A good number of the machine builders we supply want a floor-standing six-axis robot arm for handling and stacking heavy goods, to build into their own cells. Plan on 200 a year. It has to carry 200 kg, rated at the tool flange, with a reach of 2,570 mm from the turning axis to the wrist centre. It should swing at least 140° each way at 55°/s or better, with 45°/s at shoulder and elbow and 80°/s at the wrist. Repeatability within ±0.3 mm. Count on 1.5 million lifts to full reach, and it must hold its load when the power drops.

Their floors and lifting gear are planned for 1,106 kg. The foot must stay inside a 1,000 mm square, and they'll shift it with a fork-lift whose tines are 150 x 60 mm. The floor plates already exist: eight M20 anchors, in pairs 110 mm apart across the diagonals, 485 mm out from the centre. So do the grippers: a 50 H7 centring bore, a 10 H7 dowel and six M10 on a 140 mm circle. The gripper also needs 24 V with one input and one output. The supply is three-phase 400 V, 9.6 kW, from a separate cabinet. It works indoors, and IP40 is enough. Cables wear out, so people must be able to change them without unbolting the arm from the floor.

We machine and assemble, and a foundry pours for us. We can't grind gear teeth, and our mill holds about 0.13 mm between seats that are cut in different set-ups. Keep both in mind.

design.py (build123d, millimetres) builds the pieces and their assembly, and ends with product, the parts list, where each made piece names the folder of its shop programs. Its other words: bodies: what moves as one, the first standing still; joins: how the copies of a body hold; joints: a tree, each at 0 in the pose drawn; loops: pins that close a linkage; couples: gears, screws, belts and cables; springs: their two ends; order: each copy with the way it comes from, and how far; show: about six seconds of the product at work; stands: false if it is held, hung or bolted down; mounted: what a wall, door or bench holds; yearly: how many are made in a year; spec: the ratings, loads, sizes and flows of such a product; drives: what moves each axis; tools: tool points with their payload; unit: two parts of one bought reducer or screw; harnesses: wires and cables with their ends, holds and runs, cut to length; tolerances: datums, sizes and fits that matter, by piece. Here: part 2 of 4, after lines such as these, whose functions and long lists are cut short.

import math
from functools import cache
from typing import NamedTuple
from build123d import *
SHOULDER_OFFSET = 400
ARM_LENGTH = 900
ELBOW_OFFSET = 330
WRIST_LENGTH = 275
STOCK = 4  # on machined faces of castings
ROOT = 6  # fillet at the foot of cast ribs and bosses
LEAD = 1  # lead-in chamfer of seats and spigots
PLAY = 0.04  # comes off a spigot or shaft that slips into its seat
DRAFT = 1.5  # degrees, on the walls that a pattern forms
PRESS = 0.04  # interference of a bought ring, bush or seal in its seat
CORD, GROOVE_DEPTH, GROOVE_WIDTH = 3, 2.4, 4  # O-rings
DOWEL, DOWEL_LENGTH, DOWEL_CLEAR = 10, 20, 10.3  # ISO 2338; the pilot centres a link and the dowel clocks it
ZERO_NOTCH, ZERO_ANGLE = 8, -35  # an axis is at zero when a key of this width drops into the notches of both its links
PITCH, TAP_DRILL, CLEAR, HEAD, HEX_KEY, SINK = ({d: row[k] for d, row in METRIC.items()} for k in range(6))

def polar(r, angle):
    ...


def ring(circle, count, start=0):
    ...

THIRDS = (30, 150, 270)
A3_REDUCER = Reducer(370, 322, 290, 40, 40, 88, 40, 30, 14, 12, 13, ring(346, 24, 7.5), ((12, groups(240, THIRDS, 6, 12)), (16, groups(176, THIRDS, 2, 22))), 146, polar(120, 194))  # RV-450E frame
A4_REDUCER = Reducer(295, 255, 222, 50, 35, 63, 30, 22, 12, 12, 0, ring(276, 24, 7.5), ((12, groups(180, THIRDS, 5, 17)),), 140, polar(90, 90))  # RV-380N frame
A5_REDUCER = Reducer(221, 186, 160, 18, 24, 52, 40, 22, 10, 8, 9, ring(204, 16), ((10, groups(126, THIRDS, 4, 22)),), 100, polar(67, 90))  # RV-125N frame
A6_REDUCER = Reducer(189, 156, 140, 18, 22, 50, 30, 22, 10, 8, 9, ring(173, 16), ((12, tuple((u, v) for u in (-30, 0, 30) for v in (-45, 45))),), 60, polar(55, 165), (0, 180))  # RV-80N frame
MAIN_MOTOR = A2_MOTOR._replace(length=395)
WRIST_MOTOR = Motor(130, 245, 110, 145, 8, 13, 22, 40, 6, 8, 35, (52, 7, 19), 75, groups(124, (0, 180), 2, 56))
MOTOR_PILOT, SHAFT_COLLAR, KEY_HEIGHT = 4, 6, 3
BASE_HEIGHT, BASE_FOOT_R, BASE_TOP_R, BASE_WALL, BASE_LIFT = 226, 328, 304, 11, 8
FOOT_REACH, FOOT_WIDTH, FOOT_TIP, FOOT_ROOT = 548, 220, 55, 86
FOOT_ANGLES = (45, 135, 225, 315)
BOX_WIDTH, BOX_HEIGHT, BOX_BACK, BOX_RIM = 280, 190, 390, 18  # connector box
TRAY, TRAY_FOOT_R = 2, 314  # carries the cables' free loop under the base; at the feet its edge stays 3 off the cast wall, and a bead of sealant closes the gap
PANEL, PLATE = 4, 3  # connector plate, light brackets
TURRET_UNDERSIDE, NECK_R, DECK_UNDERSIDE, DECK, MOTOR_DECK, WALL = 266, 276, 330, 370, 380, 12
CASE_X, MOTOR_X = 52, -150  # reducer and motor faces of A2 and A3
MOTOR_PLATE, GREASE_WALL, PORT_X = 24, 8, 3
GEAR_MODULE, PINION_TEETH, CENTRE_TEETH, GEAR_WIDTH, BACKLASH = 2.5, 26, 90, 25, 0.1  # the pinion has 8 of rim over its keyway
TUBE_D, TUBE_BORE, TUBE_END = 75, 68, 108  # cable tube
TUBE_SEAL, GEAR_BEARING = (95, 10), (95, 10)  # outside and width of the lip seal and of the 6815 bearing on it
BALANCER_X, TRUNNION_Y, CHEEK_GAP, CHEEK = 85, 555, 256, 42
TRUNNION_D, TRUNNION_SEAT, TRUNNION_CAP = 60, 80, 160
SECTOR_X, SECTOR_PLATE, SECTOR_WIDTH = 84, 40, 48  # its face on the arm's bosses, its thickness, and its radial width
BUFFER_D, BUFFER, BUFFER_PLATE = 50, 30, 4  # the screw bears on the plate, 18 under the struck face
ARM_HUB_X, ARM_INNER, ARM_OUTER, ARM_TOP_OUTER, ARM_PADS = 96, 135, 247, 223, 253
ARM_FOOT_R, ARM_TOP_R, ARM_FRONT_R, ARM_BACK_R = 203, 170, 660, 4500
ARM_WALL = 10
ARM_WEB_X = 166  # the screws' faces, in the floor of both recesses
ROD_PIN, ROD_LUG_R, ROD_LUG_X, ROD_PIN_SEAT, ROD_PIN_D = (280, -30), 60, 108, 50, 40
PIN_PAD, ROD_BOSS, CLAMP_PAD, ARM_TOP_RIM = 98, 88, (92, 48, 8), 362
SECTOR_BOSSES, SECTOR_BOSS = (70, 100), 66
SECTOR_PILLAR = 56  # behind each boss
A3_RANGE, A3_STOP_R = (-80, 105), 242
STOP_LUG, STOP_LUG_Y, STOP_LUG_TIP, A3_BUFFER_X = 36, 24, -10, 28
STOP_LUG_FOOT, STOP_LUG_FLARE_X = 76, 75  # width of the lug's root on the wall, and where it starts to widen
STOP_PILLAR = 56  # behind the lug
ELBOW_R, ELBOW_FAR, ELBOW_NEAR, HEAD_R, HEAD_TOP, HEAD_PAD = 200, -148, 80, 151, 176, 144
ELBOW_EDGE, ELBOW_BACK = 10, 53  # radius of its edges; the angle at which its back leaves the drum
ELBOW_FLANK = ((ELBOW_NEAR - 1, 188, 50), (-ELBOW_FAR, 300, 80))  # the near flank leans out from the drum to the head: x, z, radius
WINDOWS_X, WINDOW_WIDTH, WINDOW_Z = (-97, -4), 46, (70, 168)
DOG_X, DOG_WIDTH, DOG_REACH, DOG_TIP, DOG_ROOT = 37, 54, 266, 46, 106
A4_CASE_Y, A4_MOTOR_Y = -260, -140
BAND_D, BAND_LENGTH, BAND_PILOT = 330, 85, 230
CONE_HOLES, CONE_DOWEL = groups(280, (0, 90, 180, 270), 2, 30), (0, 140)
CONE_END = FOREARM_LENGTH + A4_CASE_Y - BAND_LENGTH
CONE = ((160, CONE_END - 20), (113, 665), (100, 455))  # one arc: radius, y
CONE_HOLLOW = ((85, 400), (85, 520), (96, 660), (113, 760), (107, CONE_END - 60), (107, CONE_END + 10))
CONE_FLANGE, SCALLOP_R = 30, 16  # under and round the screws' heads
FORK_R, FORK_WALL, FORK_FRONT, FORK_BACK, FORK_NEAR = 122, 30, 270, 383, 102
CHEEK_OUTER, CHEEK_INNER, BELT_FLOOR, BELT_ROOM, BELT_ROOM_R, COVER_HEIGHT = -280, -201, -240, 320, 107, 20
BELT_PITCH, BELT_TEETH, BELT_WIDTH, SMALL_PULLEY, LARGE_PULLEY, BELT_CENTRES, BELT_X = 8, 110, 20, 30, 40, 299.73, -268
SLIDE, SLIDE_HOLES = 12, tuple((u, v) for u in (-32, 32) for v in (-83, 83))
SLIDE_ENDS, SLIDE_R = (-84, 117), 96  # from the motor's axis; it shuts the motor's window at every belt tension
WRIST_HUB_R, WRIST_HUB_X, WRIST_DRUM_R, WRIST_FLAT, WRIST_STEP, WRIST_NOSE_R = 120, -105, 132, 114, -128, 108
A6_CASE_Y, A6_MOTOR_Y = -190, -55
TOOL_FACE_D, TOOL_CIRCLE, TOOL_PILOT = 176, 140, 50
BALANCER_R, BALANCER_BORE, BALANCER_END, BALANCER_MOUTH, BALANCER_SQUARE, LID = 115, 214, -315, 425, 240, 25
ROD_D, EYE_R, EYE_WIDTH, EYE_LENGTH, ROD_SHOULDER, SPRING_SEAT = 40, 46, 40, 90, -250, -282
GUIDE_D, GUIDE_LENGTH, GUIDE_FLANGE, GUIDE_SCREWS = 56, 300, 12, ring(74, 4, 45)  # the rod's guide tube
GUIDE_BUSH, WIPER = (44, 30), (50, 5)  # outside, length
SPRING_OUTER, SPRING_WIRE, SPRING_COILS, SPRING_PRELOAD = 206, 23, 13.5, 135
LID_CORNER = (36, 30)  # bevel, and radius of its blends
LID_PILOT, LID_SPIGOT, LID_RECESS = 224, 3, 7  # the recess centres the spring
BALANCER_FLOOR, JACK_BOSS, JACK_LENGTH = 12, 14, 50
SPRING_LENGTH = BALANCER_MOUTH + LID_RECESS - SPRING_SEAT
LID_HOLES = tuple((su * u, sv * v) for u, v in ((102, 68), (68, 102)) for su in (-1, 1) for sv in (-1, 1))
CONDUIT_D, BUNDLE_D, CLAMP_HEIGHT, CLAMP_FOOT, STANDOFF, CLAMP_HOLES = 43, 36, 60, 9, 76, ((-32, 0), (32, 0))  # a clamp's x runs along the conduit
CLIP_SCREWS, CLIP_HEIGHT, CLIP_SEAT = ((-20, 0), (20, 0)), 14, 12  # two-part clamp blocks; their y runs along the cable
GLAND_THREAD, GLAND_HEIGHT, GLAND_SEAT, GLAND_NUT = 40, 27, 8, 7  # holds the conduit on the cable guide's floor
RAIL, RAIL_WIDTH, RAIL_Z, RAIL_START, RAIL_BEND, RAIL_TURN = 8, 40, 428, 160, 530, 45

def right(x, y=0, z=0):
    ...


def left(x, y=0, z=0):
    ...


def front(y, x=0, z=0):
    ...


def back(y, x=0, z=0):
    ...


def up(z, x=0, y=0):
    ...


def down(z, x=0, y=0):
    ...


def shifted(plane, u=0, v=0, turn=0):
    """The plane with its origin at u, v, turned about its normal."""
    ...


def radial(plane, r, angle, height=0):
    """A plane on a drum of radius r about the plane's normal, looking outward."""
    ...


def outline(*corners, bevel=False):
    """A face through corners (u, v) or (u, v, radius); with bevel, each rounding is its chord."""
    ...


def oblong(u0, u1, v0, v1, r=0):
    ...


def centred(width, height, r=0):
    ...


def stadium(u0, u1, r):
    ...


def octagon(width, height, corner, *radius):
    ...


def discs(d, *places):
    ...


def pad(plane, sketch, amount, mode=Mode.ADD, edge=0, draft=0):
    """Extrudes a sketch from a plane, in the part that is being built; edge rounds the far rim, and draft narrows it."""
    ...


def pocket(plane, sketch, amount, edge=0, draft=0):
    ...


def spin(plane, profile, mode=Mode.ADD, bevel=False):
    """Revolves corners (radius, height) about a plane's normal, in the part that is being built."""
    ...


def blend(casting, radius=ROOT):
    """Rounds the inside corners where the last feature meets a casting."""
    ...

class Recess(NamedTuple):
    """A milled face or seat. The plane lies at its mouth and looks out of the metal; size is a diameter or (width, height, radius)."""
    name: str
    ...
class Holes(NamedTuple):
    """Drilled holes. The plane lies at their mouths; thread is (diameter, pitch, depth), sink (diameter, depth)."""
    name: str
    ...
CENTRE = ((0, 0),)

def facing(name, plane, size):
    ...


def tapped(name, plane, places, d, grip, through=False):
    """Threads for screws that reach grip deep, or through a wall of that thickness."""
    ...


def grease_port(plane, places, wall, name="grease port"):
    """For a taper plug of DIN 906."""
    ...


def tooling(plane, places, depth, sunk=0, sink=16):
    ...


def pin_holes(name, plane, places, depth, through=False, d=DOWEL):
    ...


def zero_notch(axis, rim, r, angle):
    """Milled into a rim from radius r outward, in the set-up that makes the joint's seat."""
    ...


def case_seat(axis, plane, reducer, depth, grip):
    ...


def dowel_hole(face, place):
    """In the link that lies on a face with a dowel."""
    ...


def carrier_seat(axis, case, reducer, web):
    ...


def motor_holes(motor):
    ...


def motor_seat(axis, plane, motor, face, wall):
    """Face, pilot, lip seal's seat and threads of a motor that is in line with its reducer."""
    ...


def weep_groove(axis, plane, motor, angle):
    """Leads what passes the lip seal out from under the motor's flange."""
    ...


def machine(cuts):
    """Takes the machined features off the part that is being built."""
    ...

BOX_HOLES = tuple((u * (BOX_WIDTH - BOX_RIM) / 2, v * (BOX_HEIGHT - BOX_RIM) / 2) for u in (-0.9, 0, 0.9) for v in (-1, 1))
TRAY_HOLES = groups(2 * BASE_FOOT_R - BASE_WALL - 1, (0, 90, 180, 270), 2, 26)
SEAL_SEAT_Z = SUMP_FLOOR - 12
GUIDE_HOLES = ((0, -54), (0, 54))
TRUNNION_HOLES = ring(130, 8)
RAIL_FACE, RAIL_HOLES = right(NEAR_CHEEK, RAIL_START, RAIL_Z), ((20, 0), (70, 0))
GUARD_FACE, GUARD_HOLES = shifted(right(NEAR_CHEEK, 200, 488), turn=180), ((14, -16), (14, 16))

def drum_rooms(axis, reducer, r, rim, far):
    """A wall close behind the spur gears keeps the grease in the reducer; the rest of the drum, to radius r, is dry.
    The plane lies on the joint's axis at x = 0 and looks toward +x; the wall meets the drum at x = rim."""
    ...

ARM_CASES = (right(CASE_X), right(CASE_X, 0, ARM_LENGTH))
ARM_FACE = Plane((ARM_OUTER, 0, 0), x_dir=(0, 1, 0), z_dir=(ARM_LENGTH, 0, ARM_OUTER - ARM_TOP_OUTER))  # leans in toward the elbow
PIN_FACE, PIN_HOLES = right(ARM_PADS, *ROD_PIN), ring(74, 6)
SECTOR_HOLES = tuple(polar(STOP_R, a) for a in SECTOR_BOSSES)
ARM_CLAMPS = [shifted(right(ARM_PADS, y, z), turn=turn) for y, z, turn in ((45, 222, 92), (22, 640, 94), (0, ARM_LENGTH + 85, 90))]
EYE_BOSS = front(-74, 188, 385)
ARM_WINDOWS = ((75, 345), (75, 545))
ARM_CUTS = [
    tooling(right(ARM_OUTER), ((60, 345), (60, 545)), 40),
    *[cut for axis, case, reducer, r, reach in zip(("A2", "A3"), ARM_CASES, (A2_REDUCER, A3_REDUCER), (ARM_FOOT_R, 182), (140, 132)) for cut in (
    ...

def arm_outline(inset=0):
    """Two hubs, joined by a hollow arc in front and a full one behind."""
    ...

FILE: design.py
@cache
def lower_arm_casting():
    with BuildSketch() as side:
        add(arm_outline())
        with Locations(Location(ROD_PIN, -6)):
            add(outline((-150, -140), (2 * ROD_LUG_R, 0, ROD_LUG_R - 4), (-150, 140)))
        fillet(side.vertices().filter_by(lambda v: 100 < v.X < 230 and v.Y < 200), 70)
    with BuildPart() as room:
        pad(ARM_FACE.offset(-ARM_WALL - 3), arm_outline(ARM_WALL + 1), -120)
        pad(right(ARM_INNER + ARM_WALL), oblong(-200, 300, 90, ARM_LENGTH - 80), 120, Mode.INTERSECT)
        spin(right(0), [(0, 0), (172, 0), (172, ARM_WEB_X), (184, 200), (198, 208), (198, 300), (0, 300)], Mode.SUBTRACT)
        pocket(right(0), discs(310, (0, ARM_LENGTH)), 300)
        pocket(EYE_BOSS, discs(44), -42)
        pocket(right(0), discs(SECTOR_PILLAR, *SECTOR_HOLES), 300)  # pillars that lead the stops' force into both walls
        pocket(shifted(right(0, *SECTOR_HOLES[1]), turn=160), stadium(0, SECTOR_PILLAR, SECTOR_PILLAR / 2), 300)  # the front one runs into the front wall
        pocket(right(0, STOP_LUG_Y, ARM_LENGTH - A3_STOP_R - 6), centred(STOP_PILLAR, 70, 10), 300)
        for face in ARM_CLAMPS[:2]:
            pocket(face, centred(90, 30, 10), -26)
        pad(right(ARM_INNER - 1), discs(90, *ARM_WINDOWS), ARM_WALL + 2)
    with BuildPart() as lug:  # of the A3 stop: flat under the buffers, flared to its root
        pad(front(STOP_LUG_Y + STOP_LUG_FOOT / 2, 0, ARM_LENGTH - A3_STOP_R),
            outline((STOP_LUG_TIP, -40, 10), (100, -40, 60), (ARM_INNER + 2, -50), (ARM_INNER + 2, 34), (STOP_LUG_TIP, 34, 10)), STOP_LUG_FOOT)
        flank = [(STOP_LUG_TIP, STOP_LUG / 2), (STOP_LUG_FLARE_X, STOP_LUG / 2, 60), (ARM_INNER + 2, STOP_LUG_FOOT / 2)]
        pad(up(0, 0, STOP_LUG_Y), outline(*flank, *[(x, -y, *radius) for x, y, *radius in flank[::-1]]), ARM_LENGTH, Mode.INTERSECT)
    with BuildPart() as arm:
        pad(right(ARM_INNER), side.sketch, 130, draft=1)
        split(bisect_by=ARM_FACE, keep=Keep.BOTTOM)
        fillet(arm.faces().sort_by(Axis.X)[-1].edges(), 9)
        pocket(ARM_FACE.offset(1), arm_outline(24) & oblong(-200, 300, 232, 622), -4)  # name panel
        pad(left(ARM_INNER), discs(2 * ARM_FOOT_R), ARM_INNER - ARM_HUB_X + STOCK, draft=1)
        spin(right(0, 0, ARM_LENGTH), [(0, ARM_HUB_X - STOCK), (ARM_TOP_RIM / 2, ARM_HUB_X - STOCK), (182, ARM_INNER), (163, 205), (0, 205)])
        blend(arm, 3)
        pad(right(ROD_LUG_X - STOCK), discs(ROD_BOSS, ROD_PIN), 40)
        blend(arm)
        pad(PIN_FACE.offset(STOCK), discs(PIN_PAD), -20)
        blend(arm, 4)
        for place in SECTOR_HOLES:
            pad(left(ARM_INNER + 2, *place), discs(SECTOR_BOSS), ARM_INNER - SECTOR_X + STOCK + 2, draft=2 * DRAFT)
            blend(arm)
        add(lug.part)
        blend(arm, 2 * ROOT)
        pad(EYE_BOSS.offset(-30), discs(60), 30, edge=5)
        blend(arm)
        for face in ARM_CLAMPS[:2]:
            pad(face.offset(STOCK), centred(*CLAMP_PAD), -28 - STOCK)
            blend(arm)
        add(room.part, mode=Mode.SUBTRACT)
        floor = ARM_WEB_X + STOCK
        spin(right(0), [(0, floor), (158, floor, 6), (172, 214, 4), (184, 214, 4), (187, 270), (0, 270)], Mode.SUBTRACT)
        spin(right(0, 0, ARM_LENGTH), [(0, floor), (141, floor, 4), (146, 270), (0, 270)], Mode.SUBTRACT)
        for case in ARM_CASES:  # grease room over the crank ends
            spin(case.offset(-CASE_X), [(0, 80), (70, 80), (68, floor - 25), (46, floor - 25), (40, floor - 14, 6), (0, floor - 14)], Mode.SUBTRACT)
        pocket(right(ARM_HUB_X - STOCK), discs(2 * ARM_FOOT_R - 28), ARM_INNER - ARM_HUB_X + 1, edge=8)
        pocket(shifted(right(ARM_INNER - 1), turn=-6), outline((165, -110, 10), (236, -70, 12), (236, 70, 12), (165, 110, 10), (207, 0, 200)), 96)
    return arm.part


def make_lower_arm():
    with BuildPart() as arm:
        add(lower_arm_casting())
        machine(ARM_CUTS)
    return arm.part


# ================================================================ elbow
A3_CASE, A3_SEAT = right(CASE_X), shifted(left(MOTOR_X), turn=-90)
A4_CASE, A4_SEAT = front(A4_CASE_Y, 0, ELBOW_OFFSET), shifted(back(A4_MOTOR_Y, 0, ELBOW_OFFSET), turn=180)
ELBOW_PAD, ELBOW_PAD_HOLES = right(164, -185, ELBOW_OFFSET + 25), ((0, -52), (0, 52))
POST_FACE = right(96, -170, ELBOW_OFFSET + 146)
ARCH_CLIP_FACE = shifted(radial(A4_CASE, HEAD_R + 10, 145, -62), turn=-11)  # keeps the bending of the A3 cable's arch off its plug
BACK_CLIP_FACE = shifted(radial(right(0), ELBOW_R + 10, 34, -46), turn=25)  # does the same for the A4 cable, which passes under its motor
ELBOW_CUTS = [
    tooling(right(DOG_X + DOG_WIDTH / 2), (polar(250, 40),), DOG_WIDTH),
    tooling(right(HEAD_PAD / 2), ((-232, ELBOW_OFFSET + HEAD_TOP - 14),), HEAD_PAD)._replace(d=CLEAR[12]),
    facing("bracket pad", ELBOW_PAD, (62, 148, 10)),
    facing("A3 drum rim", right(ELBOW_NEAR), 2 * ELBOW_R + 2),
    Recess("A3 case face", right(ELBOW_NEAR), A3_REDUCER.flange + 6, ELBOW_NEAR - CASE_X),
    *case_seat("A3", A3_CASE, A3_REDUCER, 39, 23),
    zero_notch("A3", right(ELBOW_NEAR), 184, ZERO_ANGLE),
    *motor_seat("A3", A3_SEAT, MAIN_MOTOR, 270, MOTOR_PLATE),
    facing("A4 case face", A4_CASE, 2 * HEAD_R + 6),
    *case_seat("A4", A4_CASE, A4_REDUCER, 40, 25),
    zero_notch("A4", A4_CASE, 148, 180),
    *motor_seat("A4", A4_SEAT, WRIST_MOTOR, 186, 30),
    weep_groove("A4", A4_SEAT, WRIST_MOTOR, 270),
    tapped("bracket screws", ELBOW_PAD, ELBOW_PAD_HOLES, 6, 9),
    tapped("cable post", POST_FACE, CENTRE, 10, 15),
    *[tapped("clamp screws", face, CLIP_SCREWS, 5, 13) for face in (ARCH_CLIP_FACE, BACK_CLIP_FACE)],
    # grease goes in through the carriers' middles, and leaves by a vent or a drain
    *[grease_port(radial(right(0), ELBOW_R, angle, PORT_X), CENTRE, WALL + 2) for angle in (15, -60)],
    Holes("weep hole", radial(right(0), ELBOW_R, -80, -70), CENTRE, 6, WALL + 2),
    grease_port(radial(A4_CASE, HEAD_TOP, 90, -48), CENTRE, 46),
    grease_port(radial(A4_CASE, HEAD_R, 250, -45), CENTRE, 22)]


@cache
def elbow_housing_casting():
    r, crown = ELBOW_R, -ELBOW_FAR
    nape = Vector(*polar(r, ELBOW_BACK)) + Vector(*polar(208, ELBOW_BACK + 90))
    side = outline((-r, -r, r), (r, -r, r), (r, r * math.tan(math.radians(ELBOW_BACK / 2)), r), (nape.X, nape.Y, 60), (-60, 400, 60), (-130, 500), (-r, 500))
    section = outline((-crown, -r - 10), (ELBOW_FLANK[0][0], -r - 10), *ELBOW_FLANK, (crown, ELBOW_OFFSET + crown, crown), (-crown, ELBOW_OFFSET + crown, crown))
    with BuildPart() as throat:  # the front sweeps forward into the head's ring
        neck = A4_CASE_Y + r - 3
        spin(A4_CASE, [(0, neck + 12), (HEAD_R, neck + 12), (HEAD_R, neck, 12), (HEAD_R + 12, neck), (HEAD_R + 12, neck - 2), (0, neck - 2)])
        pad(front(0), oblong(-128, 68, 0, ELBOW_OFFSET), 300, Mode.INTERSECT)
    with BuildPart() as bays:  # between the front ribs
        pad(front(-r - 1), [oblong(x, x + WINDOW_WIDTH, *WINDOW_Z, ROOT) for x in WINDOWS_X], -100)
        pad(right(ELBOW_FAR), outline((-220, 60), (-197, 60), (-121, 160, 6), (-121, 180), (-220, 180)), ELBOW_NEAR - ELBOW_FAR, Mode.INTERSECT)
    dogs = []
    for end, way in zip(A3_RANGE, (-1, 1)):  # dogs of the A3 stop, which meet the buffers flat
        face = STOP_LUG / 2 + BUFFER + way * STOP_LUG_Y
        corners = ((90, face), (DOG_REACH, face, 6), (DOG_REACH - 8, face + DOG_TIP, 8), (90, face + DOG_ROOT))
        with BuildPart() as dog:
            for half in (-0.5, 0.5):
                pad(shifted(right(DOG_X), turn=270 + end + way), outline(*[(u, way * v, *radius) for u, v, *radius in corners]), half * DOG_WIDTH, edge=5)
        dogs.append(dog.part)
    with BuildPart() as elbow:
        for way in (-1, 1):
            pad(right(0), side, way * (crown + 10), draft=1)
        pad(front(r + 10), section, 2 * r + 20, Mode.INTERSECT)
        fillet(elbow.edges(Select.NEW), ELBOW_EDGE)
        spin(A4_CASE, [(0, STOCK), (HEAD_R, STOCK), (HEAD_R, -66, 40), (HEAD_R - 12, -90), (0, -90)])
        add(throat.part)
        pad(right(MOTOR_X - STOCK), discs(256), 10)
        pad(right(ELBOW_NEAR + STOCK), discs(2 * r - 6), -20)
        pad(up(ELBOW_OFFSET + 110), oblong(-HEAD_PAD / 2, HEAD_PAD / 2, -250, -186, 10), HEAD_TOP - 110, edge=5)  # pad for the user's equipment
        pad(POST_FACE, oblong(-50, 22, -40, 22, 8), -60)
        pad(ELBOW_PAD.offset(STOCK), centred(54, 140, 8), -60, draft=-8)
        for dog in dogs:
            add(dog)
            blend(elbow, 4)
        for face in (ARCH_CLIP_FACE, BACK_CLIP_FACE):
            pad(face, centred(56, 32, 5), -20)
        drum_rooms(right(0), A3_REDUCER, r - WALL, -5, ELBOW_FAR)
        add(bays.part, mode=Mode.SUBTRACT)
        pocket(right(ELBOW_NEAR + STOCK), discs(2 * r + 6), 40)
        pocket(right(ELBOW_FAR - 20), outline((-187, 82, 5), (-122, 172, 120), (0, 228, 6), (-187, 228, 8)), 59, edge=4)
        spin(A4_CASE, [(0, -39), (132, -39, 3), (132, -56, 4), (108, -71, 8), (36, -71, 6), (30, -90), (0, -90)], Mode.SUBTRACT)  # A4 grease room
        spin(A4_SEAT, [(0, STOCK), (90, STOCK), (94, -36, 6), (128, -36, 8), (126, 20), (120, 300), (0, 300)], Mode.SUBTRACT)  # the A4 motor's bay
        pad(back(A4_MOTOR_Y - 40, 0, ELBOW_OFFSET), oblong(70, 132, -8, 40), 35)  # feeds the motor's boss from the gate
    return elbow.part


def make_elbow_housing():
    with BuildPart() as elbow:
        add(elbow_housing_casting())
        machine(ELBOW_CUTS)
    return elbow.part


# the roll band stands in the A4 reducer's frame
BAND_WEB = BAND_LENGTH + 5 - A4_REDUCER.face
BAND_PORT_ANGLE = (THIRDS[1] + THIRDS[2]) / 2  # midway between two groups of carrier screws
BAND_PORT = radial(Plane.XY, BAND_D / 2 - 1.5, BAND_PORT_ANGLE, BAND_LENGTH - 10)
BAND_FIXING = ring(264, 4, 45)  # sunk from both sides, so that the fixture's screws lie under the faces that are milled
BAND_CUTS = [
    tooling(up(BAND_LENGTH + STOCK), BAND_FIXING, 19, sunk=11),
    tooling(down(A4_REDUCER.face - 4 - STOCK), BAND_FIXING, 19, sunk=11),
    facing("rim", down(2), BAND_D + 6),
    Recess("case room", down(2), A4_REDUCER.flange + 8, A4_REDUCER.face - 6),
    facing("screw face", up(BAND_LENGTH + 5), BAND_PILOT + 20),
    Recess("forearm face and spigot", up(BAND_LENGTH + 5), BAND_D + 6, 5, island=BAND_PILOT - PLAY),
    zero_notch("A4", down(2), 148, 180),
    *carrier_seat("A4", Plane.XY, A4_REDUCER, BAND_WEB),
    tapped("forearm screws", up(BAND_LENGTH), CONE_HOLES, 12, BAND_LENGTH - A4_REDUCER.face + 4, through=True),
    pin_holes("dowel hole", up(BAND_LENGTH), (CONE_DOWEL,), DOWEL_LENGTH / 2),
    grease_port(BAND_PORT, CENTRE, BAND_D / 2 - 50)._replace(through=False),
    Holes("grease way", down(A4_REDUCER.face + 4, *polar(54, BAND_PORT_ANGLE)), CENTRE, 8, 8, through=False),
    Recess("grease room", down(A4_REDUCER.face), 124, 4)]


@cache
def roll_band_casting():
    with BuildPart() as band:
        spin(Plane.XY, [(0, 2 - STOCK), (BAND_D / 2, 2 - STOCK), (BAND_D / 2 - 2, BAND_LENGTH + STOCK), (BAND_PILOT / 2 + 5, BAND_LENGTH + STOCK),
                        (BAND_PILOT / 2 + STOCK, BAND_LENGTH + 5 + STOCK), (0, BAND_LENGTH + 5 + STOCK)])
    return band.part


def make_roll_band():
    with BuildPart() as band:
        add(roll_band_casting())
        machine(BAND_CUTS)
    return band.part


# ================================================================ forearm
A5_CASE = left(CHEEK_INNER - 4 + A5_REDUCER.face)
A5_SEAT = left(BELT_FLOOR, BELT_CENTRES)
A5_WEB = CHEEK_INNER - 4 - BELT_FLOOR
BEARING_SEAT = 47 - PRESS / 2  # grips a 6005 bearing
COVER_R = (FORK_R + BELT_ROOM_R) / 2
COVER_HOLES = ((-COVER_R, 0), (BELT_ROOM + COVER_R, 0), *[(u, v) for u in (0, BELT_ROOM / 2, BELT_ROOM) for v in (-COVER_R, COVER_R)])
TENSIONER, TENSIONER_HOLES = left(BELT_FLOOR, BELT_CENTRES + SLIDE_ENDS[0] - 18), ((0, -15), (0, 15))
CLIP_PAD, CLIP_HOLES = shifted(right(112, 498, -6), turn=90), ((-18, 0), (8, 0))
SCREW_SEATS = [shifted(shifted(radial(front(CONE_END), 163, angle, CONE_FLANGE + 15), turn=90), side * CONE_HOLES[0][1]) for angle in (0, 90, 180, 270) for side in (-1, 1)]
CHEEK_HOLES = ((150, -60), (150, 60))  # for the fixture; plugs shut them afterwards
FOREARM_CUTS = [
    tooling(left(BELT_FLOOR - STOCK - 1), CHEEK_HOLES, 80, sunk=12),
    facing("cover face", left(CHEEK_OUTER, BELT_ROOM / 2), (BELT_ROOM + 2 * FORK_R + 6, 2 * FORK_R + 6, FORK_R + 3)),
    facing("belt room floor", left(BELT_FLOOR, BELT_ROOM / 2), (BELT_ROOM + 2 * BELT_ROOM_R - 6, 2 * BELT_ROOM_R - 6, BELT_ROOM_R - 3)),
    Recess("outer bearing seat", left(BELT_FLOOR), BEARING_SEAT, 12, fit=True),
    facing("cheek face", right(CHEEK_INNER), 2 * FORK_R + 6),
    zero_notch("A5", right(CHEEK_INNER), 108, 90),
    *carrier_seat("A5", A5_CASE, A5_REDUCER, A5_WEB),
    Recess("A5 seal seat", right(CHEEK_INNER - 4), 52, 8, fit=True),
    Recess("inner bearing seat", right(CHEEK_INNER - 12), BEARING_SEAT, 12, fit=True),
    Recess("shaft bore", right(CHEEK_INNER - 24), 41, 3, through=True),
    tapped("cover screws", left(CHEEK_OUTER), COVER_HOLES, 5, 10),
    tapped("slide screws", A5_SEAT, SLIDE_HOLES, 8, 15, through=True),
    tapped("tensioner screws", TENSIONER, TENSIONER_HOLES, 6, 15, through=True),
    grease_port(left(BELT_FLOOR + 8), CHEEK_HOLES, 20, "plug threads"),
    facing("A4 face", back(CONE_END), BAND_D + 6),
    Recess("A4 pilot", back(CONE_END), BAND_PILOT, 6, fit=True),
    Holes("forearm screws", back(CONE_END), CONE_HOLES, CLEAR[12], CONE_FLANGE),
    *[Recess("screw seat", seat, (2 * SCALLOP_R + 4, 30, 6), 42) for seat in SCREW_SEATS],  # milled from the side, so their floors are flat
    dowel_hole(front(CONE_END), CONE_DOWEL),
    tapped("clip screws", CLIP_PAD, CLIP_HOLES, 6, 12)]


@cache
def forearm_casting():
    inside = FORK_R - FORK_WALL
    with BuildPart() as fork:
        pad(right(CHEEK_INNER), stadium(FORK_FRONT, BELT_ROOM, FORK_R), 130)
        pad(right(FORK_NEAR + 10), stadium(FORK_FRONT, FORK_BACK, FORK_R), -2 * FORK_NEAR - 16)
        blend(fork)
        # the rim sweeps back from the cheek, clear of the A6 motor's swing
        pad(up(-150), outline((-250, 100), (-188, 100), (-165, 200, 120), (-50, 320, 400), (FORK_NEAR, 420, 80), (FORK_NEAR, 520), (-250, 520)), 300, Mode.INTERSECT)
    with BuildPart() as forearm:
        with BuildSketch():
            with BuildLine():
                ThreePointArc(*CONE)
                Polyline(CONE[-1], (0, CONE[-1][1]), (0, CONE_END + STOCK), (163, CONE_END + STOCK), (163, CONE_END - 16), CONE[0])
            make_face()
        revolve(axis=Axis.Y)
        add(fork.part)
        pad(right(CHEEK_OUTER - STOCK), stadium(0, BELT_ROOM, FORK_R), CHEEK_INNER - CHEEK_OUTER + 2 * STOCK)
        blend(forearm)
        pad(CLIP_PAD, oblong(-32, 22, -20, 20, 6), -24)
        blend(forearm)
        pocket(right(BELT_FLOOR + 15), stadium(FORK_FRONT, BELT_ROOM, inside), 400)
        pocket(right(FORK_NEAR + 20), stadium(FORK_FRONT, FORK_BACK, inside), -FORK_NEAR - 108)
        spin(back(0), [(0, CONE_HOLLOW[0][1]), *CONE_HOLLOW, (0, CONE_HOLLOW[-1][1])], Mode.SUBTRACT)
        scallops = [Location((u, v), math.degrees(math.atan2(v, u))) * stadium(1, 30, SCALLOP_R) for u, v in CONE_HOLES]  # for the screws' heads
        pocket(back(CONE_END - CONE_FLANGE - STOCK), scallops, -140)
        pocket(left(BELT_FLOOR - STOCK), stadium(0, BELT_ROOM, BELT_ROOM_R), 60)
        pocket(A5_SEAT.offset(10), outline((-76, -72, 12), (76, -72, 12), (108, -20, 12), (108, 20, 12), (76, 72, 12), (-76, 72, 12)), -30)  # the motor's window
    return forearm.part


def make_forearm():
    with BuildPart() as forearm:
        add(forearm_casting())
        machine(FOREARM_CUTS)
    return forearm.part


# the cover's rim lies on z = 0
COVER_CUTS = [facing("rim", down(0, BELT_ROOM / 2), (BELT_ROOM + 2 * FORK_R + 12, 2 * FORK_R + 12, FORK_R + 6)),
              Holes("cover screws", up(COVER_HEIGHT), COVER_HOLES, CLEAR[5], COVER_HEIGHT, sink=(SINK[5], 10))]


@cache
def belt_cover_casting():
    with BuildPart() as cover:
        extrude(up(-STOCK) * stadium(0, BELT_ROOM, FORK_R), COVER_HEIGHT + STOCK, taper=2)
        fillet(cover.edges().group_by(Axis.Z)[-1], 7)
        extrude(up(-STOCK) * stadium(0, BELT_ROOM, BELT_ROOM_R + 1), COVER_HEIGHT + STOCK - 5, taper=5, mode=Mode.SUBTRACT)
        fillet(cover.edges().filter_by_position(Axis.Z, COVER_HEIGHT - 5.1, COVER_HEIGHT - 4.9), 5)
    return cover.part


def make_belt_cover():
    with BuildPart() as cover:
        add(belt_cover_casting())
        machine(COVER_CUTS)
    return cover.part


# ================================================================ wrist body
A6_CASE, A6_SEAT = front(A6_CASE_Y), shifted(back(A6_MOTOR_Y), turn=-90)
WRIST_LUG, WRIST_LUG_HOLES = front(A6_MOTOR_Y - 20, WRIST_FLAT + 14, 6), ((0, -24), (0, 24))

WRIST_CUTS = [
    tooling(back(A6_MOTOR_Y - 2), ((0, -118), (0, 118)), 82),
    facing("skirt rim", left(CHEEK_INNER + 3), 2 * WRIST_HUB_R + 6),
    Recess("A5 case face", left(CHEEK_INNER + 3), A5_REDUCER.flange + 4, A5_REDUCER.face - 7),
    Recess("A5 case seat", A5_CASE, A5_REDUCER.spigot, 20, fit=True),
    zero_notch("A5", left(CHEEK_INNER + 3), 108, -90),
    tapped("A5 case screws", A5_CASE, A5_REDUCER.case_holes, 8, 15),
    facing("A6 case face", A6_CASE, 2 * WRIST_NOSE_R + 6),
    *case_seat("A6", A6_CASE, A6_REDUCER, 31, 17),
    zero_notch("A6", A6_CASE, 97, 146),
    *motor_seat("A6", A6_SEAT, WRIST_MOTOR, 186, 30),
    weep_groove("A6", A6_SEAT, WRIST_MOTOR, 162),
    tapped("bracket screws", WRIST_LUG, WRIST_LUG_HOLES, 8, 18, through=True),
    grease_port(right(WRIST_HUB_X), ((45, 55),), 12),
    grease_port(radial(right(WRIST_HUB_X), WRIST_HUB_R, -79, -22), CENTRE, 34),  # the drain passes midway between two case screws
    grease_port(right(WRIST_FLAT), ((-108, -22),), 28),
    grease_port(A6_SEAT, ((-76, 0),), 30)]


@cache
def wrist_body_casting():
    rear = A6_MOTOR_Y - 2
    with BuildPart() as wrist:
        spin(back(0), [(0, A6_CASE_Y - STOCK), (WRIST_NOSE_R, A6_CASE_Y - STOCK), (WRIST_NOSE_R + 2, WRIST_STEP - 8, 8), (WRIST_DRUM_R, WRIST_STEP, 10),
                       (WRIST_DRUM_R, rear, 10), (85, rear), (84, A6_MOTOR_Y + STOCK), (0, A6_MOTOR_Y + STOCK)])
        pocket(right(WRIST_FLAT), centred(500, 300), 50)
        pad(right(CHEEK_INNER + 3 - STOCK), discs(2 * WRIST_HUB_R), WRIST_HUB_X - CHEEK_INNER - 3 + STOCK, edge=10)
        pad(up(-96), outline((-160, -20), (-160, -66), (-120, -122, 20), (-76, -122), (-76, rear), (-96, rear), (WRIST_HUB_X - 4, -40), (WRIST_HUB_X - 4, -20)), 192)  # knee between hub and drum
        pad(WRIST_LUG, oblong(-40, 14, -38, 38, 6), -18)
        spin(A5_CASE, [(0, 60), (88, 60), (88, -36, 4), (0, -36)], Mode.SUBTRACT)  # grease rooms
        spin(A6_CASE, [(0, -30), (92, -30, 6), (92, -105, 8), (0, -105)], Mode.SUBTRACT)
    return wrist.part


def make_wrist_body():
    with BuildPart() as wrist:
        add(wrist_body_casting())
        machine(WRIST_CUTS)
    return wrist.part


# ================================================================ balancer housing: z runs from the trunnion to the rod pin, x along the trunnion
BALANCER_SIDES = (right(BALANCER_SQUARE / 2), left(-BALANCER_SQUARE / 2))
JACK_FACE = down(BALANCER_END - JACK_BOSS)
BALANCER_CUTS = [
    tooling(up(BALANCER_MOUTH + LID_SPIGOT + STOCK), ring(256, 4, 45), 32 + LID_SPIGOT + STOCK, sunk=14),
    facing("spigot face", up(BALANCER_MOUTH + LID_SPIGOT), (BALANCER_SQUARE + 10, BALANCER_SQUARE + 10, 30)),
    Recess("lid face and spigot", up(BALANCER_MOUTH + LID_SPIGOT), 300, LID_SPIGOT, island=LID_PILOT - 0.25),
    tapped("jack screw", JACK_FACE, CENTRE, 16, JACK_BOSS + BALANCER_FLOOR, through=True),
    tapped("lid screws", up(BALANCER_MOUTH), LID_HOLES, 12, 32, through=True),
    *[cut for side in BALANCER_SIDES for cut in (facing("trunnion boss", side, 104), Recess("bush seat", side, TRUNNION_D + 5, 22, fit=True, through=True))]]


@cache
def balancer_housing_casting():
    with BuildPart() as housing:
        spin(Plane.XY, [(0, BALANCER_END - JACK_BOSS), (22, BALANCER_END - JACK_BOSS, 3), (30, BALANCER_END, 6), (BALANCER_R, BALANCER_END, 20), (BALANCER_R, BALANCER_MOUTH), (0, BALANCER_MOUTH)])
        spin(down(BALANCER_END), [(75.5, -1), (84.5, -1), (83.5, JACK_BOSS), (76.5, JACK_BOSS)])  # it stands on this ring in the mill and in the spring press
        blend(housing, 2)
        pad(up(BALANCER_MOUTH - 32), octagon(BALANCER_SQUARE, BALANCER_SQUARE, *LID_CORNER), 32 + LID_SPIGOT + STOCK)
        blend(housing, 4)
        for side in BALANCER_SIDES:
            pad(side.offset(STOCK), discs(96), -30)
            blend(housing, 4)
        pad(back(BALANCER_R - 10), centred(60, 220, 8), 20, draft=DRAFT)  # pad for the warning plate
        blend(housing)
        spin(Plane.XY, [(0, BALANCER_END + BALANCER_FLOOR), (BALANCER_BORE / 2, BALANCER_END + BALANCER_FLOOR, 12), (BALANCER_BORE / 2, BALANCER_MOUTH + 10), (0, BALANCER_MOUTH + 10)], Mode.SUBTRACT)
    return housing.part


def make_balancer_housing():
    with BuildPart() as housing:
        add(balancer_housing_casting())
        machine(BALANCER_CUTS)
    return housing.part


# ================================================================ turned pieces: profiles are (radius, z)
def turned(profile, cuts=()):
    with BuildPart() as piece:
        spin(Plane.XY, profile)
        machine(cuts)
    return piece.part


TOOL_FACE = WRIST_LENGTH + A6_CASE_Y
TOOL_FLANGE = [(0, A6_REDUCER.face), (A6_REDUCER.carrier / 2, A6_REDUCER.face), (A6_REDUCER.carrier / 2, A6_REDUCER.face - 3), (A6_REDUCER.carrier / 2 + LEAD, A6_REDUCER.face - 4),
               (97, A6_REDUCER.face - 4), (97, 3), (WRIST_NOSE_R - 1, 3), (WRIST_NOSE_R, 4), (WRIST_NOSE_R, 57), (WRIST_NOSE_R - 6, 64), (TOOL_FACE_D / 2, 64),
               (TOOL_FACE_D / 2, TOOL_FACE - 2), (TOOL_FACE_D / 2 - 2, TOOL_FACE), (TOOL_PILOT / 2 + LEAD, TOOL_FACE), (TOOL_PILOT / 2, TOOL_FACE - LEAD),
               (TOOL_PILOT / 2, TOOL_FACE - 8), (0, TOOL_FACE - 8)]
TOOL_FLANGE_CUTS = [Holes("carrier screws", up(TOOL_FACE), A6_REDUCER.carrier_holes[0][1], CLEAR[12], TOOL_FACE - A6_REDUCER.face, sink=(SINK[12], 20)),
                    tapped("tool screws", up(TOOL_FACE), ring(TOOL_CIRCLE, 6, 30), 10, 16),
                    tapped("zero mark screws", up(64), ((95, 0), (0, -95)), 5, 8),
                    pin_holes("tool's dowel hole", up(TOOL_FACE), ((-TOOL_CIRCLE / 2, 0),), 12),  # as on a flange of ISO 9409-1
                    dowel_hole(up(A6_REDUCER.face), A6_REDUCER.dowel)]
TOOL_FLANGE_NOTCH = zero_notch("A6", down(3), 92, -146)


def make_tool_flange():
    return turned(TOOL_FLANGE, [*TOOL_FLANGE_CUTS, TOOL_FLANGE_NOTCH])


TRUNNION_SHOULDER = (CHEEK_GAP - BALANCER_SQUARE) / 2 + CHEEK + 2 - 0.3
TRUNNION_PIN = [(0, -64), (TRUNNION_D / 2 - 1.5, -64), (TRUNNION_D / 2 - 0.03, -62), (TRUNNION_D / 2 - 0.03, -TRUNNION_SHOULDER), (TRUNNION_SEAT / 2 - LEAD, -TRUNNION_SHOULDER),
                ((TRUNNION_SEAT - PLAY) / 2, LEAD - TRUNNION_SHOULDER), ((TRUNNION_SEAT - PLAY) / 2, 0), (TRUNNION_CAP / 2, 0), (TRUNNION_CAP / 2, 11), (TRUNNION_CAP / 2 - 1, 12),
                (33, 12), (33, 27), (32, 28), (0, 28)]
TRUNNION_PIN_CUTS = [Holes("screws", up(12), TRUNNION_HOLES, CLEAR[8], 12, sink=(SINK[8], 7)), tapped("puller's thread", up(TRUNNION_PIN[-1][1]), CENTRE, 10, 15)]


def make_trunnion_pin():
    return turned(TRUNNION_PIN, TRUNNION_PIN_CUTS)


EYE_BEARING = (62, 53, 22, 28)  # GE 40 ES: outside, ball, widths of outer and inner ring
PIN_SHOULDER = BALANCER_X + EYE_BEARING[3] / 2 - PIN_FACE.origin.X
PIN_END = PIN_SHOULDER - EYE_BEARING[3]
ROD_PIN_PROFILE = [(0, PIN_END + 0.5), (ROD_PIN_D / 2 - 1.5, PIN_END + 0.5), ((ROD_PIN_D - PLAY / 2) / 2, PIN_END + 2), ((ROD_PIN_D - PLAY / 2) / 2, PIN_SHOULDER), (22.5, PIN_SHOULDER),
                   ((ROD_PIN_SEAT - PLAY) / 2, PIN_SHOULDER + 5), ((ROD_PIN_SEAT - PLAY) / 2, 0), (47, 0), (47, 9), (46, 10), (0, 10)]
ROD_PIN_CUTS = [Holes("screws", up(10), PIN_HOLES, CLEAR[8], 10, sink=(SINK[8], 5)), tapped("end screw", down(PIN_END + 0.5), CENTRE, 12, 22),
                tapped("puller's thread", up(10), CENTRE, 10, 15)]


def make_rod_pin():
    return turned(ROD_PIN_PROFILE, ROD_PIN_CUTS)


BALANCER_REACH = Vector(0, ROD_PIN[0] - SHOULDER_OFFSET - TRUNNION_Y, ROD_PIN[1])
LOCK_WASHER = (21.4, 39, 3.4)  # a wedge-locking pair under the eye, which is tightened to 200 N m against the rod's flats
ROD_LENGTH, ROD_THREADS = round(BALANCER_REACH.length - EYE_LENGTH - LOCK_WASHER[2] - ROD_SHOULDER, 2), (46, 38)  # between its shoulders; M20 at both ends
ROD_RELIEF = (3, 9)  # from each shoulder; the collar before it centres washer and spring plate
ROD_FLATS = [Recess("spanner flat", side(way * ROD_D / 2, 0, ROD_LENGTH - 24), (44, 24, 6), 2) for side, way in ((right, 1), (left, -1))]  # 36 across


def rod_end(shoulder, way, length):
    return [(r, shoulder + way * z) for r, z in ((ROD_D / 2, -LEAD), (ROD_D / 2 - LEAD, 0), (10, 0), (10, ROD_RELIEF[0]), (8, ROD_RELIEF[0]), (8, ROD_RELIEF[1]), (10, ROD_RELIEF[1]),
                                                 (10, length - 2), (8, length), (0, length))]


def make_balancer_rod():
    return turned(rod_end(0, -1, ROD_THREADS[0])[::-1] + rod_end(ROD_LENGTH, 1, ROD_THREADS[1]), ROD_FLATS)


PLATE_HUB, PLATE_SEAT, PLATE_R, PLATE_PILOT = 20, SPRING_SEAT - ROD_SHOULDER, SPRING_OUTER / 2 - 1, SPRING_OUTER / 2 - SPRING_WIRE - 1
SPRING_PLATE = [(10.5, -PLATE_HUB), (46, -PLATE_HUB), (72, PLATE_SEAT - 11), (PLATE_R - 4, PLATE_SEAT - 11), (PLATE_R, PLATE_SEAT - 9), (PLATE_R, PLATE_SEAT),
                (PLATE_PILOT, PLATE_SEAT), (PLATE_PILOT, PLATE_SEAT + 8), (36, 0), (10.5, 0)]  # a hat over the rod's nut


def make_spring_plate():
    return turned(SPRING_PLATE)


GUIDE_BORE, WIPER_Z = ROD_D + 2, GUIDE_FLANGE - WIPER[1] - 1
BUSH_Z = (WIPER_Z - 1 - GUIDE_BUSH[1], 1 - GUIDE_LENGTH)  # a dry-running bush at each end
GUIDE_MOUTHS = ([(WIPER[0] / 2 + 0.5, GUIDE_FLANGE), (WIPER[0] / 2, GUIDE_FLANGE - 0.5), (WIPER[0] / 2, WIPER_Z), (GUIDE_BUSH[0] / 2 + 0.5, WIPER_Z), (GUIDE_BUSH[0] / 2, WIPER_Z - 0.5),
                 (GUIDE_BUSH[0] / 2, BUSH_Z[0])],
                [(GUIDE_BUSH[0] / 2 + 0.5, -GUIDE_LENGTH), (GUIDE_BUSH[0] / 2, 0.5 - GUIDE_LENGTH), (GUIDE_BUSH[0] / 2, BUSH_Z[1] + GUIDE_BUSH[1])])
GUIDE_OUTSIDE = [(GUIDE_D / 2 - 2, -GUIDE_LENGTH), (GUIDE_D / 2 - 1, 1 - GUIDE_LENGTH), (GUIDE_D / 2 - 1, -LID), ((GUIDE_D - PLAY) / 2, 3 - LID), ((GUIDE_D - PLAY) / 2, 0),
                 (44, 0), (44, GUIDE_FLANGE - 1), (43, GUIDE_FLANGE)]
GUIDE_CUTS = [Holes("screws", up(GUIDE_FLANGE), GUIDE_SCREWS, CLEAR[6], GUIDE_FLANGE)]


def make_guide_tube():
    outer, inner = GUIDE_MOUTHS
    return turned([*GUIDE_OUTSIDE, *outer, (GUIDE_BORE / 2, outer[-1][1]), (GUIDE_BORE / 2, inner[-1][1]), *inner[::-1]], GUIDE_CUTS)


def make_balancer_spring():
    return tube(SPRING_OUTER - 2 * SPRING_WIRE, SPRING_OUTER, SPRING_LENGTH)


TUBE_COLLAR, TUBE_RING, TUBE_RING_Z = 4, TUBE_D - 3, -15
CABLE_TUBE = [(TUBE_BORE / 2 + 1.5, TUBE_END - MOTOR_DECK), (TUBE_D / 2 - 1.5, TUBE_END - MOTOR_DECK), (TUBE_D / 2, TUBE_END - MOTOR_DECK + 4), (TUBE_D / 2, -33),
              ((TUBE_D + 2 - PLAY) / 2, -30), ((TUBE_D + 2 - PLAY) / 2, 0), (TUBE_D / 2 + 3.5, 0), (TUBE_D / 2 + 3.5, TUBE_COLLAR), (TUBE_BORE / 2, TUBE_COLLAR),
              (TUBE_BORE / 2, TUBE_END - MOTOR_DECK + 4)]


def make_cable_tube():
    with BuildPart() as guard:
        spin(Plane.XY, CABLE_TUBE)
        pocket(up(TUBE_RING_Z - GROOVE_WIDTH / 2), discs(2 * TUBE_D)[0] - discs(TUBE_RING), GROOVE_WIDTH)
    return guard.part


# stands still under the tube's seal, and keeps the cables off the turning tube's end
BELL_FLANGE, BELL_STEP, BELL_END = 2, TUBE_END - SEAL_SEAT_Z - 3, TUBE_END - SEAL_SEAT_Z - 18
BELL_OUTSIDE = [(TUBE_D / 2 + 3, BELL_END), (TUBE_D / 2 + 3.8, BELL_END + 1), (TUBE_D / 2 + 3.8, 0), (TUBE_SEAL[0] / 2 - 0.3, 0), (TUBE_SEAL[0] / 2 - 0.3, BELL_FLANGE)]
BELL_INSIDE = [(TUBE_D / 2 + 1, BELL_FLANGE), (TUBE_D / 2 + 1, BELL_STEP), (TUBE_BORE / 2, BELL_STEP), (TUBE_BORE / 2 - 2, BELL_STEP - 4)]
BELL_R = 8


def make_bell_mouth():
    return turned([*BELL_OUTSIDE, *BELL_INSIDE, (BELL_INSIDE[-1][0], BELL_END, BELL_R)])


# ================================================================ A1 gears
def teeth(count):
    """Outline of a spur gear of 20 degrees, with a tooth on +x."""
    pitch = GEAR_MODULE * count / 2
    base, tip, root = pitch * math.cos(math.radians(20)), pitch + GEAR_MODULE, pitch - 1.25 * GEAR_MODULE

    def half(r):
        involute = [math.tan(a) - a for a in (math.radians(20), math.acos(min(base / r, 1)))]
        return math.degrees((math.pi * GEAR_MODULE / 2 - BACKLASH) / (2 * pitch) + involute[0] - involute[1])

    radii, edges = [root + (tip - root) * k / 6 for k in range(7)], []
    for k in range(count):
        middle = 360 * k / count
        edges += [Edge.make_spline([Vector(*polar(r, middle + side * half(r))) for r in radii]) for side in (-1, 1)]
        edges.append(Edge.make_three_point_arc(*[polar(tip, middle + side * half(tip)) for side in (-1, 0, 1)]))
        edges.append(Edge.make_three_point_arc(*[polar(root, middle + a) for a in (half(root), 180 / count, 360 / count - half(root))]))
    return Face(Wire(edges))


def keyed_bore(motor):
    return discs(motor.shaft)[0] + oblong(0, motor.shaft / 2 + KEY_HEIGHT + 0.3, -motor.key / 2, motor.key / 2)


PINION_END, PINION_WIDTH, PINION_HUB = -MAIN_MOTOR.reach - 2, GEAR_WIDTH + 5, 56
CENTRE_GEAR_Z, CENTRE_GEAR_BORE = MOTOR_DECK + PINION_END + 3, 90
GEAR_SEAT = GEAR_BEARING[0] - PRESS / 2  # the gear runs between this bearing and the one in the reducer
CENTRE_GEAR_CUTS = [Holes("screws", up(GEAR_WIDTH), ring(114, 6), CLEAR[8], GEAR_WIDTH)]


def make_a1_pinion():
    """Both gears are hobbed to size in tempered steel, and then nitrocarburised: there is no quench, so the flanks stay true."""
    with BuildPart() as pinion:
        pad(up(PINION_END), teeth(PINION_TEETH), PINION_WIDTH)
        pad(up(PINION_END), discs(PINION_HUB), -PINION_END - SHAFT_COLLAR)
        pocket(Plane.XY, keyed_bore(MAIN_MOTOR), PINION_END)
        spin(up(-SHAFT_COLLAR), [(0, 0), (MAIN_MOTOR.shaft / 2 + LEAD, 0), (MAIN_MOTOR.shaft / 2, -LEAD), (0, -LEAD)], Mode.SUBTRACT)
    return pinion.part


def make_a1_centre_gear():
    with BuildPart() as gear:
        pad(Plane.XY, teeth(CENTRE_TEETH), GEAR_WIDTH)
        pocket(Plane.XY, discs(CENTRE_GEAR_BORE), GEAR_WIDTH)
        pocket(up(GEAR_WIDTH), discs(GEAR_SEAT), -GEAR_BEARING[1])
        spin(up(GEAR_WIDTH), [(0, 0), (GEAR_SEAT / 2 + 0.5, 0), (GEAR_SEAT / 2, -0.5), (0, -0.5)], Mode.SUBTRACT)
        machine(CENTRE_GEAR_CUTS)
    return gear.part


# ================================================================ milled pieces: an outline on z = 0, a height, and cuts
class Block(NamedTuple):
    shape: Face
    height: float
    cuts: list

    def build(self):
        with BuildPart() as piece:
            pad(Plane.XY, self.shape, self.height)
            machine(self.cuts)
        return piece.part


BALANCER_LID = Block(octagon(BALANCER_SQUARE, BALANCER_SQUARE, *LID_CORNER), LID,
                     [Holes("screws", up(LID), LID_HOLES, CLEAR[12], LID), tapped("guide screws", up(LID), GUIDE_SCREWS, 6, LID, through=True),
                      Recess("pilot", up(LID), LID_PILOT, LID_SPIGOT + 0.5, fit=True), Recess("spring seat", up(LID), SPRING_OUTER + 3, LID_RECESS),
                      Recess("guide seat", up(LID - LID_RECESS), GUIDE_D, LID - LID_RECESS, fit=True, through=True)])
NIPPLE_FACE = back(EYE_R, 0, EYE_WIDTH / 2)  # over the grease groove of the bearing's outer ring
ROD_EYE = Block(outline((EYE_R, -EYE_R, EYE_R), (EYE_R, EYE_R, EYE_R), (-25, EYE_R, 40), (-EYE_LENGTH, 22), (-EYE_LENGTH, -22), (-25, -EYE_R, 40)), EYE_WIDTH,
                [Recess("bearing seat", up(EYE_WIDTH), EYE_BEARING[0] - PRESS, (EYE_WIDTH + EYE_BEARING[2]) / 2, fit=True),
                 Recess("shoulder", up((EYE_WIDTH - EYE_BEARING[2]) / 2), 57, (EYE_WIDTH - EYE_BEARING[2]) / 2, through=True),
                 tapped("rod", left(-EYE_LENGTH, 0, EYE_WIDTH / 2), CENTRE, 20, ROD_THREADS[1] - 3),
                 Holes("grease way", NIPPLE_FACE, CENTRE, TAP_DRILL[6], EYE_R - EYE_BEARING[0] / 2 + 1, thread=(6, PITCH[6], 8))])
GUIDE_LIFT = 0.3  # the guide stands this far off the deck, so that it clamps the tube's collar
GUIDE_HEIGHT = GLAND_SEAT + GLAND_HEIGHT
CABLE_GUIDE = Block(centred(94, 130, 15), GUIDE_HEIGHT,
                    [Recess("collar room", down(0), TUBE_D + 8, TUBE_COLLAR - GUIDE_LIFT), Recess("gland room", up(GUIDE_HEIGHT), TUBE_BORE, GLAND_HEIGHT),
                     Recess("gland hole", up(GLAND_SEAT), GLAND_THREAD + 0.5, GLAND_SEAT, through=True),
                     Holes("screws", up(GUIDE_HEIGHT), GUIDE_HOLES, CLEAR[6], GUIDE_HEIGHT, sink=(SINK[6], GUIDE_HEIGHT - 14))])
STANDOFF_BLOCK = Block(centred(84, 40, 6), STANDOFF, [Holes("screws", up(STANDOFF), CLAMP_HOLES, CLEAR[6], STANDOFF)])
MOTOR_SLIDE = Block(outline((SLIDE_ENDS[0], -SLIDE_R, 20), (SLIDE_ENDS[1], -SLIDE_R, SLIDE_R), (SLIDE_ENDS[1], SLIDE_R, SLIDE_R), (SLIDE_ENDS[0], SLIDE_R, 20)), SLIDE,
                    [Holes("adjusting holes", up(SLIDE), SLIDE_HOLES, 13, SLIDE), Recess("motor pilot", up(SLIDE), WRIST_MOTOR.pilot, SLIDE, fit=True, through=True),
                     tapped("motor screws", up(SLIDE), motor_holes(WRIST_MOTOR), 8, SLIDE, through=True)])
TENSION_BLOCK = Block(centred(16, 44, 2), SLIDE, [Holes("screws", up(SLIDE), TENSIONER_HOLES, CLEAR[6], SLIDE),
                                                  tapped("push screw", left(-8, 0, SLIDE / 2), CENTRE, 6, 16, through=True)])


def make_balancer_lid():
    return BALANCER_LID.build()


def make_rod_eye():
    return ROD_EYE.build()


def make_cable_guide():
    return CABLE_GUIDE.build()


def make_clamp_standoff():
    return STANDOFF_BLOCK.build()


def make_motor_slide():
    return MOTOR_SLIDE.build()


def make_tension_block():
    return TENSION_BLOCK.build()


# ================================================================ sheet and plate
class Sheet(NamedTuple):
    """A flat blank with its windows, bends (u, angle) across it, and holes that are drilled."""
    blank: Face
    thickness: float
    windows: list = []
    bends: tuple = ()
    drilled: tuple = ()  # (leg, places, thread or 0, diameter)
    K = 0.43

    @property
    def radius(self):
        return 1.5 * self.thickness

    def allowance(self, angle):
        return math.radians(abs(angle)) * (self.radius + self.K * self.thickness)

    def hinge(self, u, angle):
        return Vector(u - self.allowance(angle) / 2, 0, self.thickness + self.radius if angle > 0 else -self.radius)

    def leg(self, k):
        """Where the blank lies once the first k bends are made."""
        place = Location()
        for u, angle in self.bends[:k]:
            place *= Pos(self.hinge(u, angle)) * Rot(0, -angle, 0) * Pos(-self.hinge(u, angle)) * Pos(-self.allowance(angle), 0, 0)
        return place

    def cuts(self):
        faces = [Plane(self.leg(k)).offset(self.thickness) for k in range(len(self.bends) + 1)]
        return [tapped("threads", faces[k], places, thread, self.thickness, through=True) if thread else Holes("holes", faces[k], places, d, self.thickness)
                for k, places, thread, d in self.drilled]

    def build(self):
        flat = self.blank - self.windows if self.windows else self.blank
        stops = [-1000, *[u + side * self.allowance(angle) / 2 for u, angle in self.bends for side in (-1, 1)], 1000]
        with BuildPart() as piece:
            for k in range(len(self.bends) + 1):
                pad(Plane(self.leg(k)), flat & oblong(stops[2 * k], stops[2 * k + 1], -1000, 1000), self.thickness)
            for k, (u, angle) in enumerate(self.bends):
                across, leg = (flat & oblong(u - 0.5, u + 0.5, -1000, 1000)).bounding_box(), Plane(self.leg(k))
                section = leg * (right(stops[2 * k + 1]) * oblong(across.min.Y, across.max.Y, 0, self.thickness))
                revolve(section, Axis(leg.from_local_coords(self.hinge(u, angle)), leg.y_dir * -angle), abs(angle))
            machine(self.cuts())
        return piece.part


def offsets(places, *origins):
    return tuple((u + du, v + dv) for du, dv in origins for u, v in places)


def crosswise(places):
    return tuple((-v, u) for u, v in places)


class Housing(NamedTuple):
    """Bulkhead housing of a heavy-duty connector of series B: its place on the plate, and the lengths of its shell and insert."""
    at: tuple
    shell: float
    insert: float

    @property
    def holes(self):
        return tuple((u * (self.shell / 2 + 5), v) for u in (-1, 1) for v in (-16, 16))


POWER_SOCKET, BASE_SOCKET = Housing((-56, 46), 120, 111), Housing((76, 46), 73, 64)  # sizes 24 B and 10 B
SOCKET_SCREWS = offsets(POWER_SOCKET.holes, POWER_SOCKET.at) + offsets(BASE_SOCKET.holes, BASE_SOCKET.at)
SOCKET_FLANGE = 6.5  # with its gasket
INSERT_BACK, MODULE = 2, 14.6  # an insert stands so far behind the plate; width of a contact module
EARTH_BAR, EARTH_BAR_AT, EARTH_BAR_HOLES, EARTH_WAYS, EARTH_PITCH = 9, (-108, -24), ((0, -41), (0, 41)), 10, 7
SHELF_AT, SHELF_HOLES, SHELF_BEND, SHELF_CLAMP = (22, 16), ((12, 0), (34, 0)), 52, 200  # the base's clamp comes out with the plate, like a drawer
BOARD, BOARD_LIFT, CELLS_AT = (110, 74, 1.6), 10, ((-22, -4), (-22, -23))
DOOR_AT, DOOR_HOLES = (0, -32), tuple((u, v) for u in (-68, 68) for v in (-32, 32))  # the cells come out with their door, and the sockets stay shut
BOARD_HOLES = tuple((u * (BOARD[0] / 2 - 5), v * (BOARD[1] / 2 - 5)) for u in (-1, 1) for v in (-1, 1))
RAIL_CLAMPS = ((135, 0), (RAIL_BEND - RAIL_START + 62, 0))
CLIP_AT, CLIP_TILT, CLIP_SPARES = (62, 0), 5, ((101, -10), (101, 10))  # the clamp points at the elbow's head; the spare threads take a clip of the user's
TOOL_SOCKET_AT, AIR_UNIONS_AT, AIR_THREAD = (0, 54), ((68, 18), (68, 52)), 14  # the unions under the socket take the hoses of the user's gripper
CONNECTOR_PLATE = Sheet(centred(BOX_WIDTH, BOX_HEIGHT, 10), PANEL,
                        [*discs(CLEAR[6], *BOX_HOLES), Pos(*DOOR_AT) * centred(BOARD[0] + 6, BOARD[1] + 6, 3),
                         *[Pos(*socket.at) * centred(socket.insert + 2, 36, 3) for socket in (POWER_SOCKET, BASE_SOCKET)]],
                        drilled=((0, SOCKET_SCREWS + offsets(DOOR_HOLES, DOOR_AT) + offsets(EARTH_BAR_HOLES, EARTH_BAR_AT), 4, 0), (0, offsets(crosswise(SHELF_HOLES), SHELF_AT), 5, 0)))
SHELF_SIDE = ((0, 17, 3), (SHELF_CLAMP - 40, 17, 10), (SHELF_CLAMP - 20, 29, 10), (SHELF_CLAMP + 17, 29, 6))
HARNESS_BRACKET = Sheet(outline(*SHELF_SIDE, *[(u, -v, r) for u, v, r in SHELF_SIDE[::-1]]), PANEL, discs(CLEAR[5], *SHELF_HOLES), ((SHELF_BEND, 90),),
                        ((1, offsets(crosswise(CLIP_SCREWS), (SHELF_CLAMP, 0)), 5, 0),))
TRAY_NOTCH = (oblong(270, 400, -FOOT_WIDTH / 2 - 12, FOOT_WIDTH / 2 + 12) - discs(2 * TRAY_FOOT_R)).face()  # round each foot
CABLE_TRAY = Sheet((discs(2 * BASE_FOOT_R - 1)[0] - [Rot(0, 0, angle) * TRAY_NOTCH for angle in FOOT_ANGLES]).face(), TRAY, discs(CLEAR[4], *TRAY_HOLES))
BATTERY_DOOR = Sheet(centred(152, 92, 6), PLATE, [*discs(CLEAR[4], *DOOR_HOLES), *discs(CLEAR[3], *BOARD_HOLES)])
RAIL_LENGTH = RAIL_CLAMPS[1][0] + 44
CONDUIT_RAIL = Sheet(oblong(0, RAIL_LENGTH, -RAIL_WIDTH / 2, RAIL_WIDTH / 2), RAIL, [], ((RAIL_BEND - RAIL_START, -RAIL_TURN),),
                     ((0, RAIL_HOLES, 0, CLEAR[8]), *[(k, offsets(CLAMP_HOLES, p), 6, 0) for k, p in enumerate(RAIL_CLAMPS)]))
CONDUIT_GUARD = Sheet(oblong(0, 232, -30, 30, 4), PLATE, discs(CLEAR[6], *GUARD_HOLES), ((80, 90), (195, 90)))
ELBOW_BRACKET = Sheet(outline((-24, -68, 4), (16, -68, 4), (16, -30, 2), (140, -30, 4), (140, 68, 4), (-24, 68, 4)), PLATE,
                      discs(CLEAR[6], *ELBOW_PAD_HOLES, *[(u, v) for u in (82, 120) for v in (-12, 19, 50)]), ((26, 90),))  # like the post above it, it is left free for the user's hoses
WRIST_BRACKET = Sheet(oblong(-44, 84, -12, 80, 4), PLATE,
                      [*discs(CLEAR[8], *crosswise(WRIST_LUG_HOLES)), *discs(16.2, TOOL_SOCKET_AT), *discs(AIR_THREAD + 0.5, *AIR_UNIONS_AT)], ((43, -90),))
CLIP_BAR = Sheet(oblong(-32, 112, -20, 20, 4), 8, discs(CLEAR[6], *CLIP_HOLES), drilled=((0, offsets([polar(u, CLIP_TILT) for u, _ in CLIP_SCREWS], CLIP_AT) + CLIP_SPARES, 5, 0),))
STAY_BEND, STAY_CLAMP = 68, 135  # it reaches from the back of a wrist motor to just behind its plug
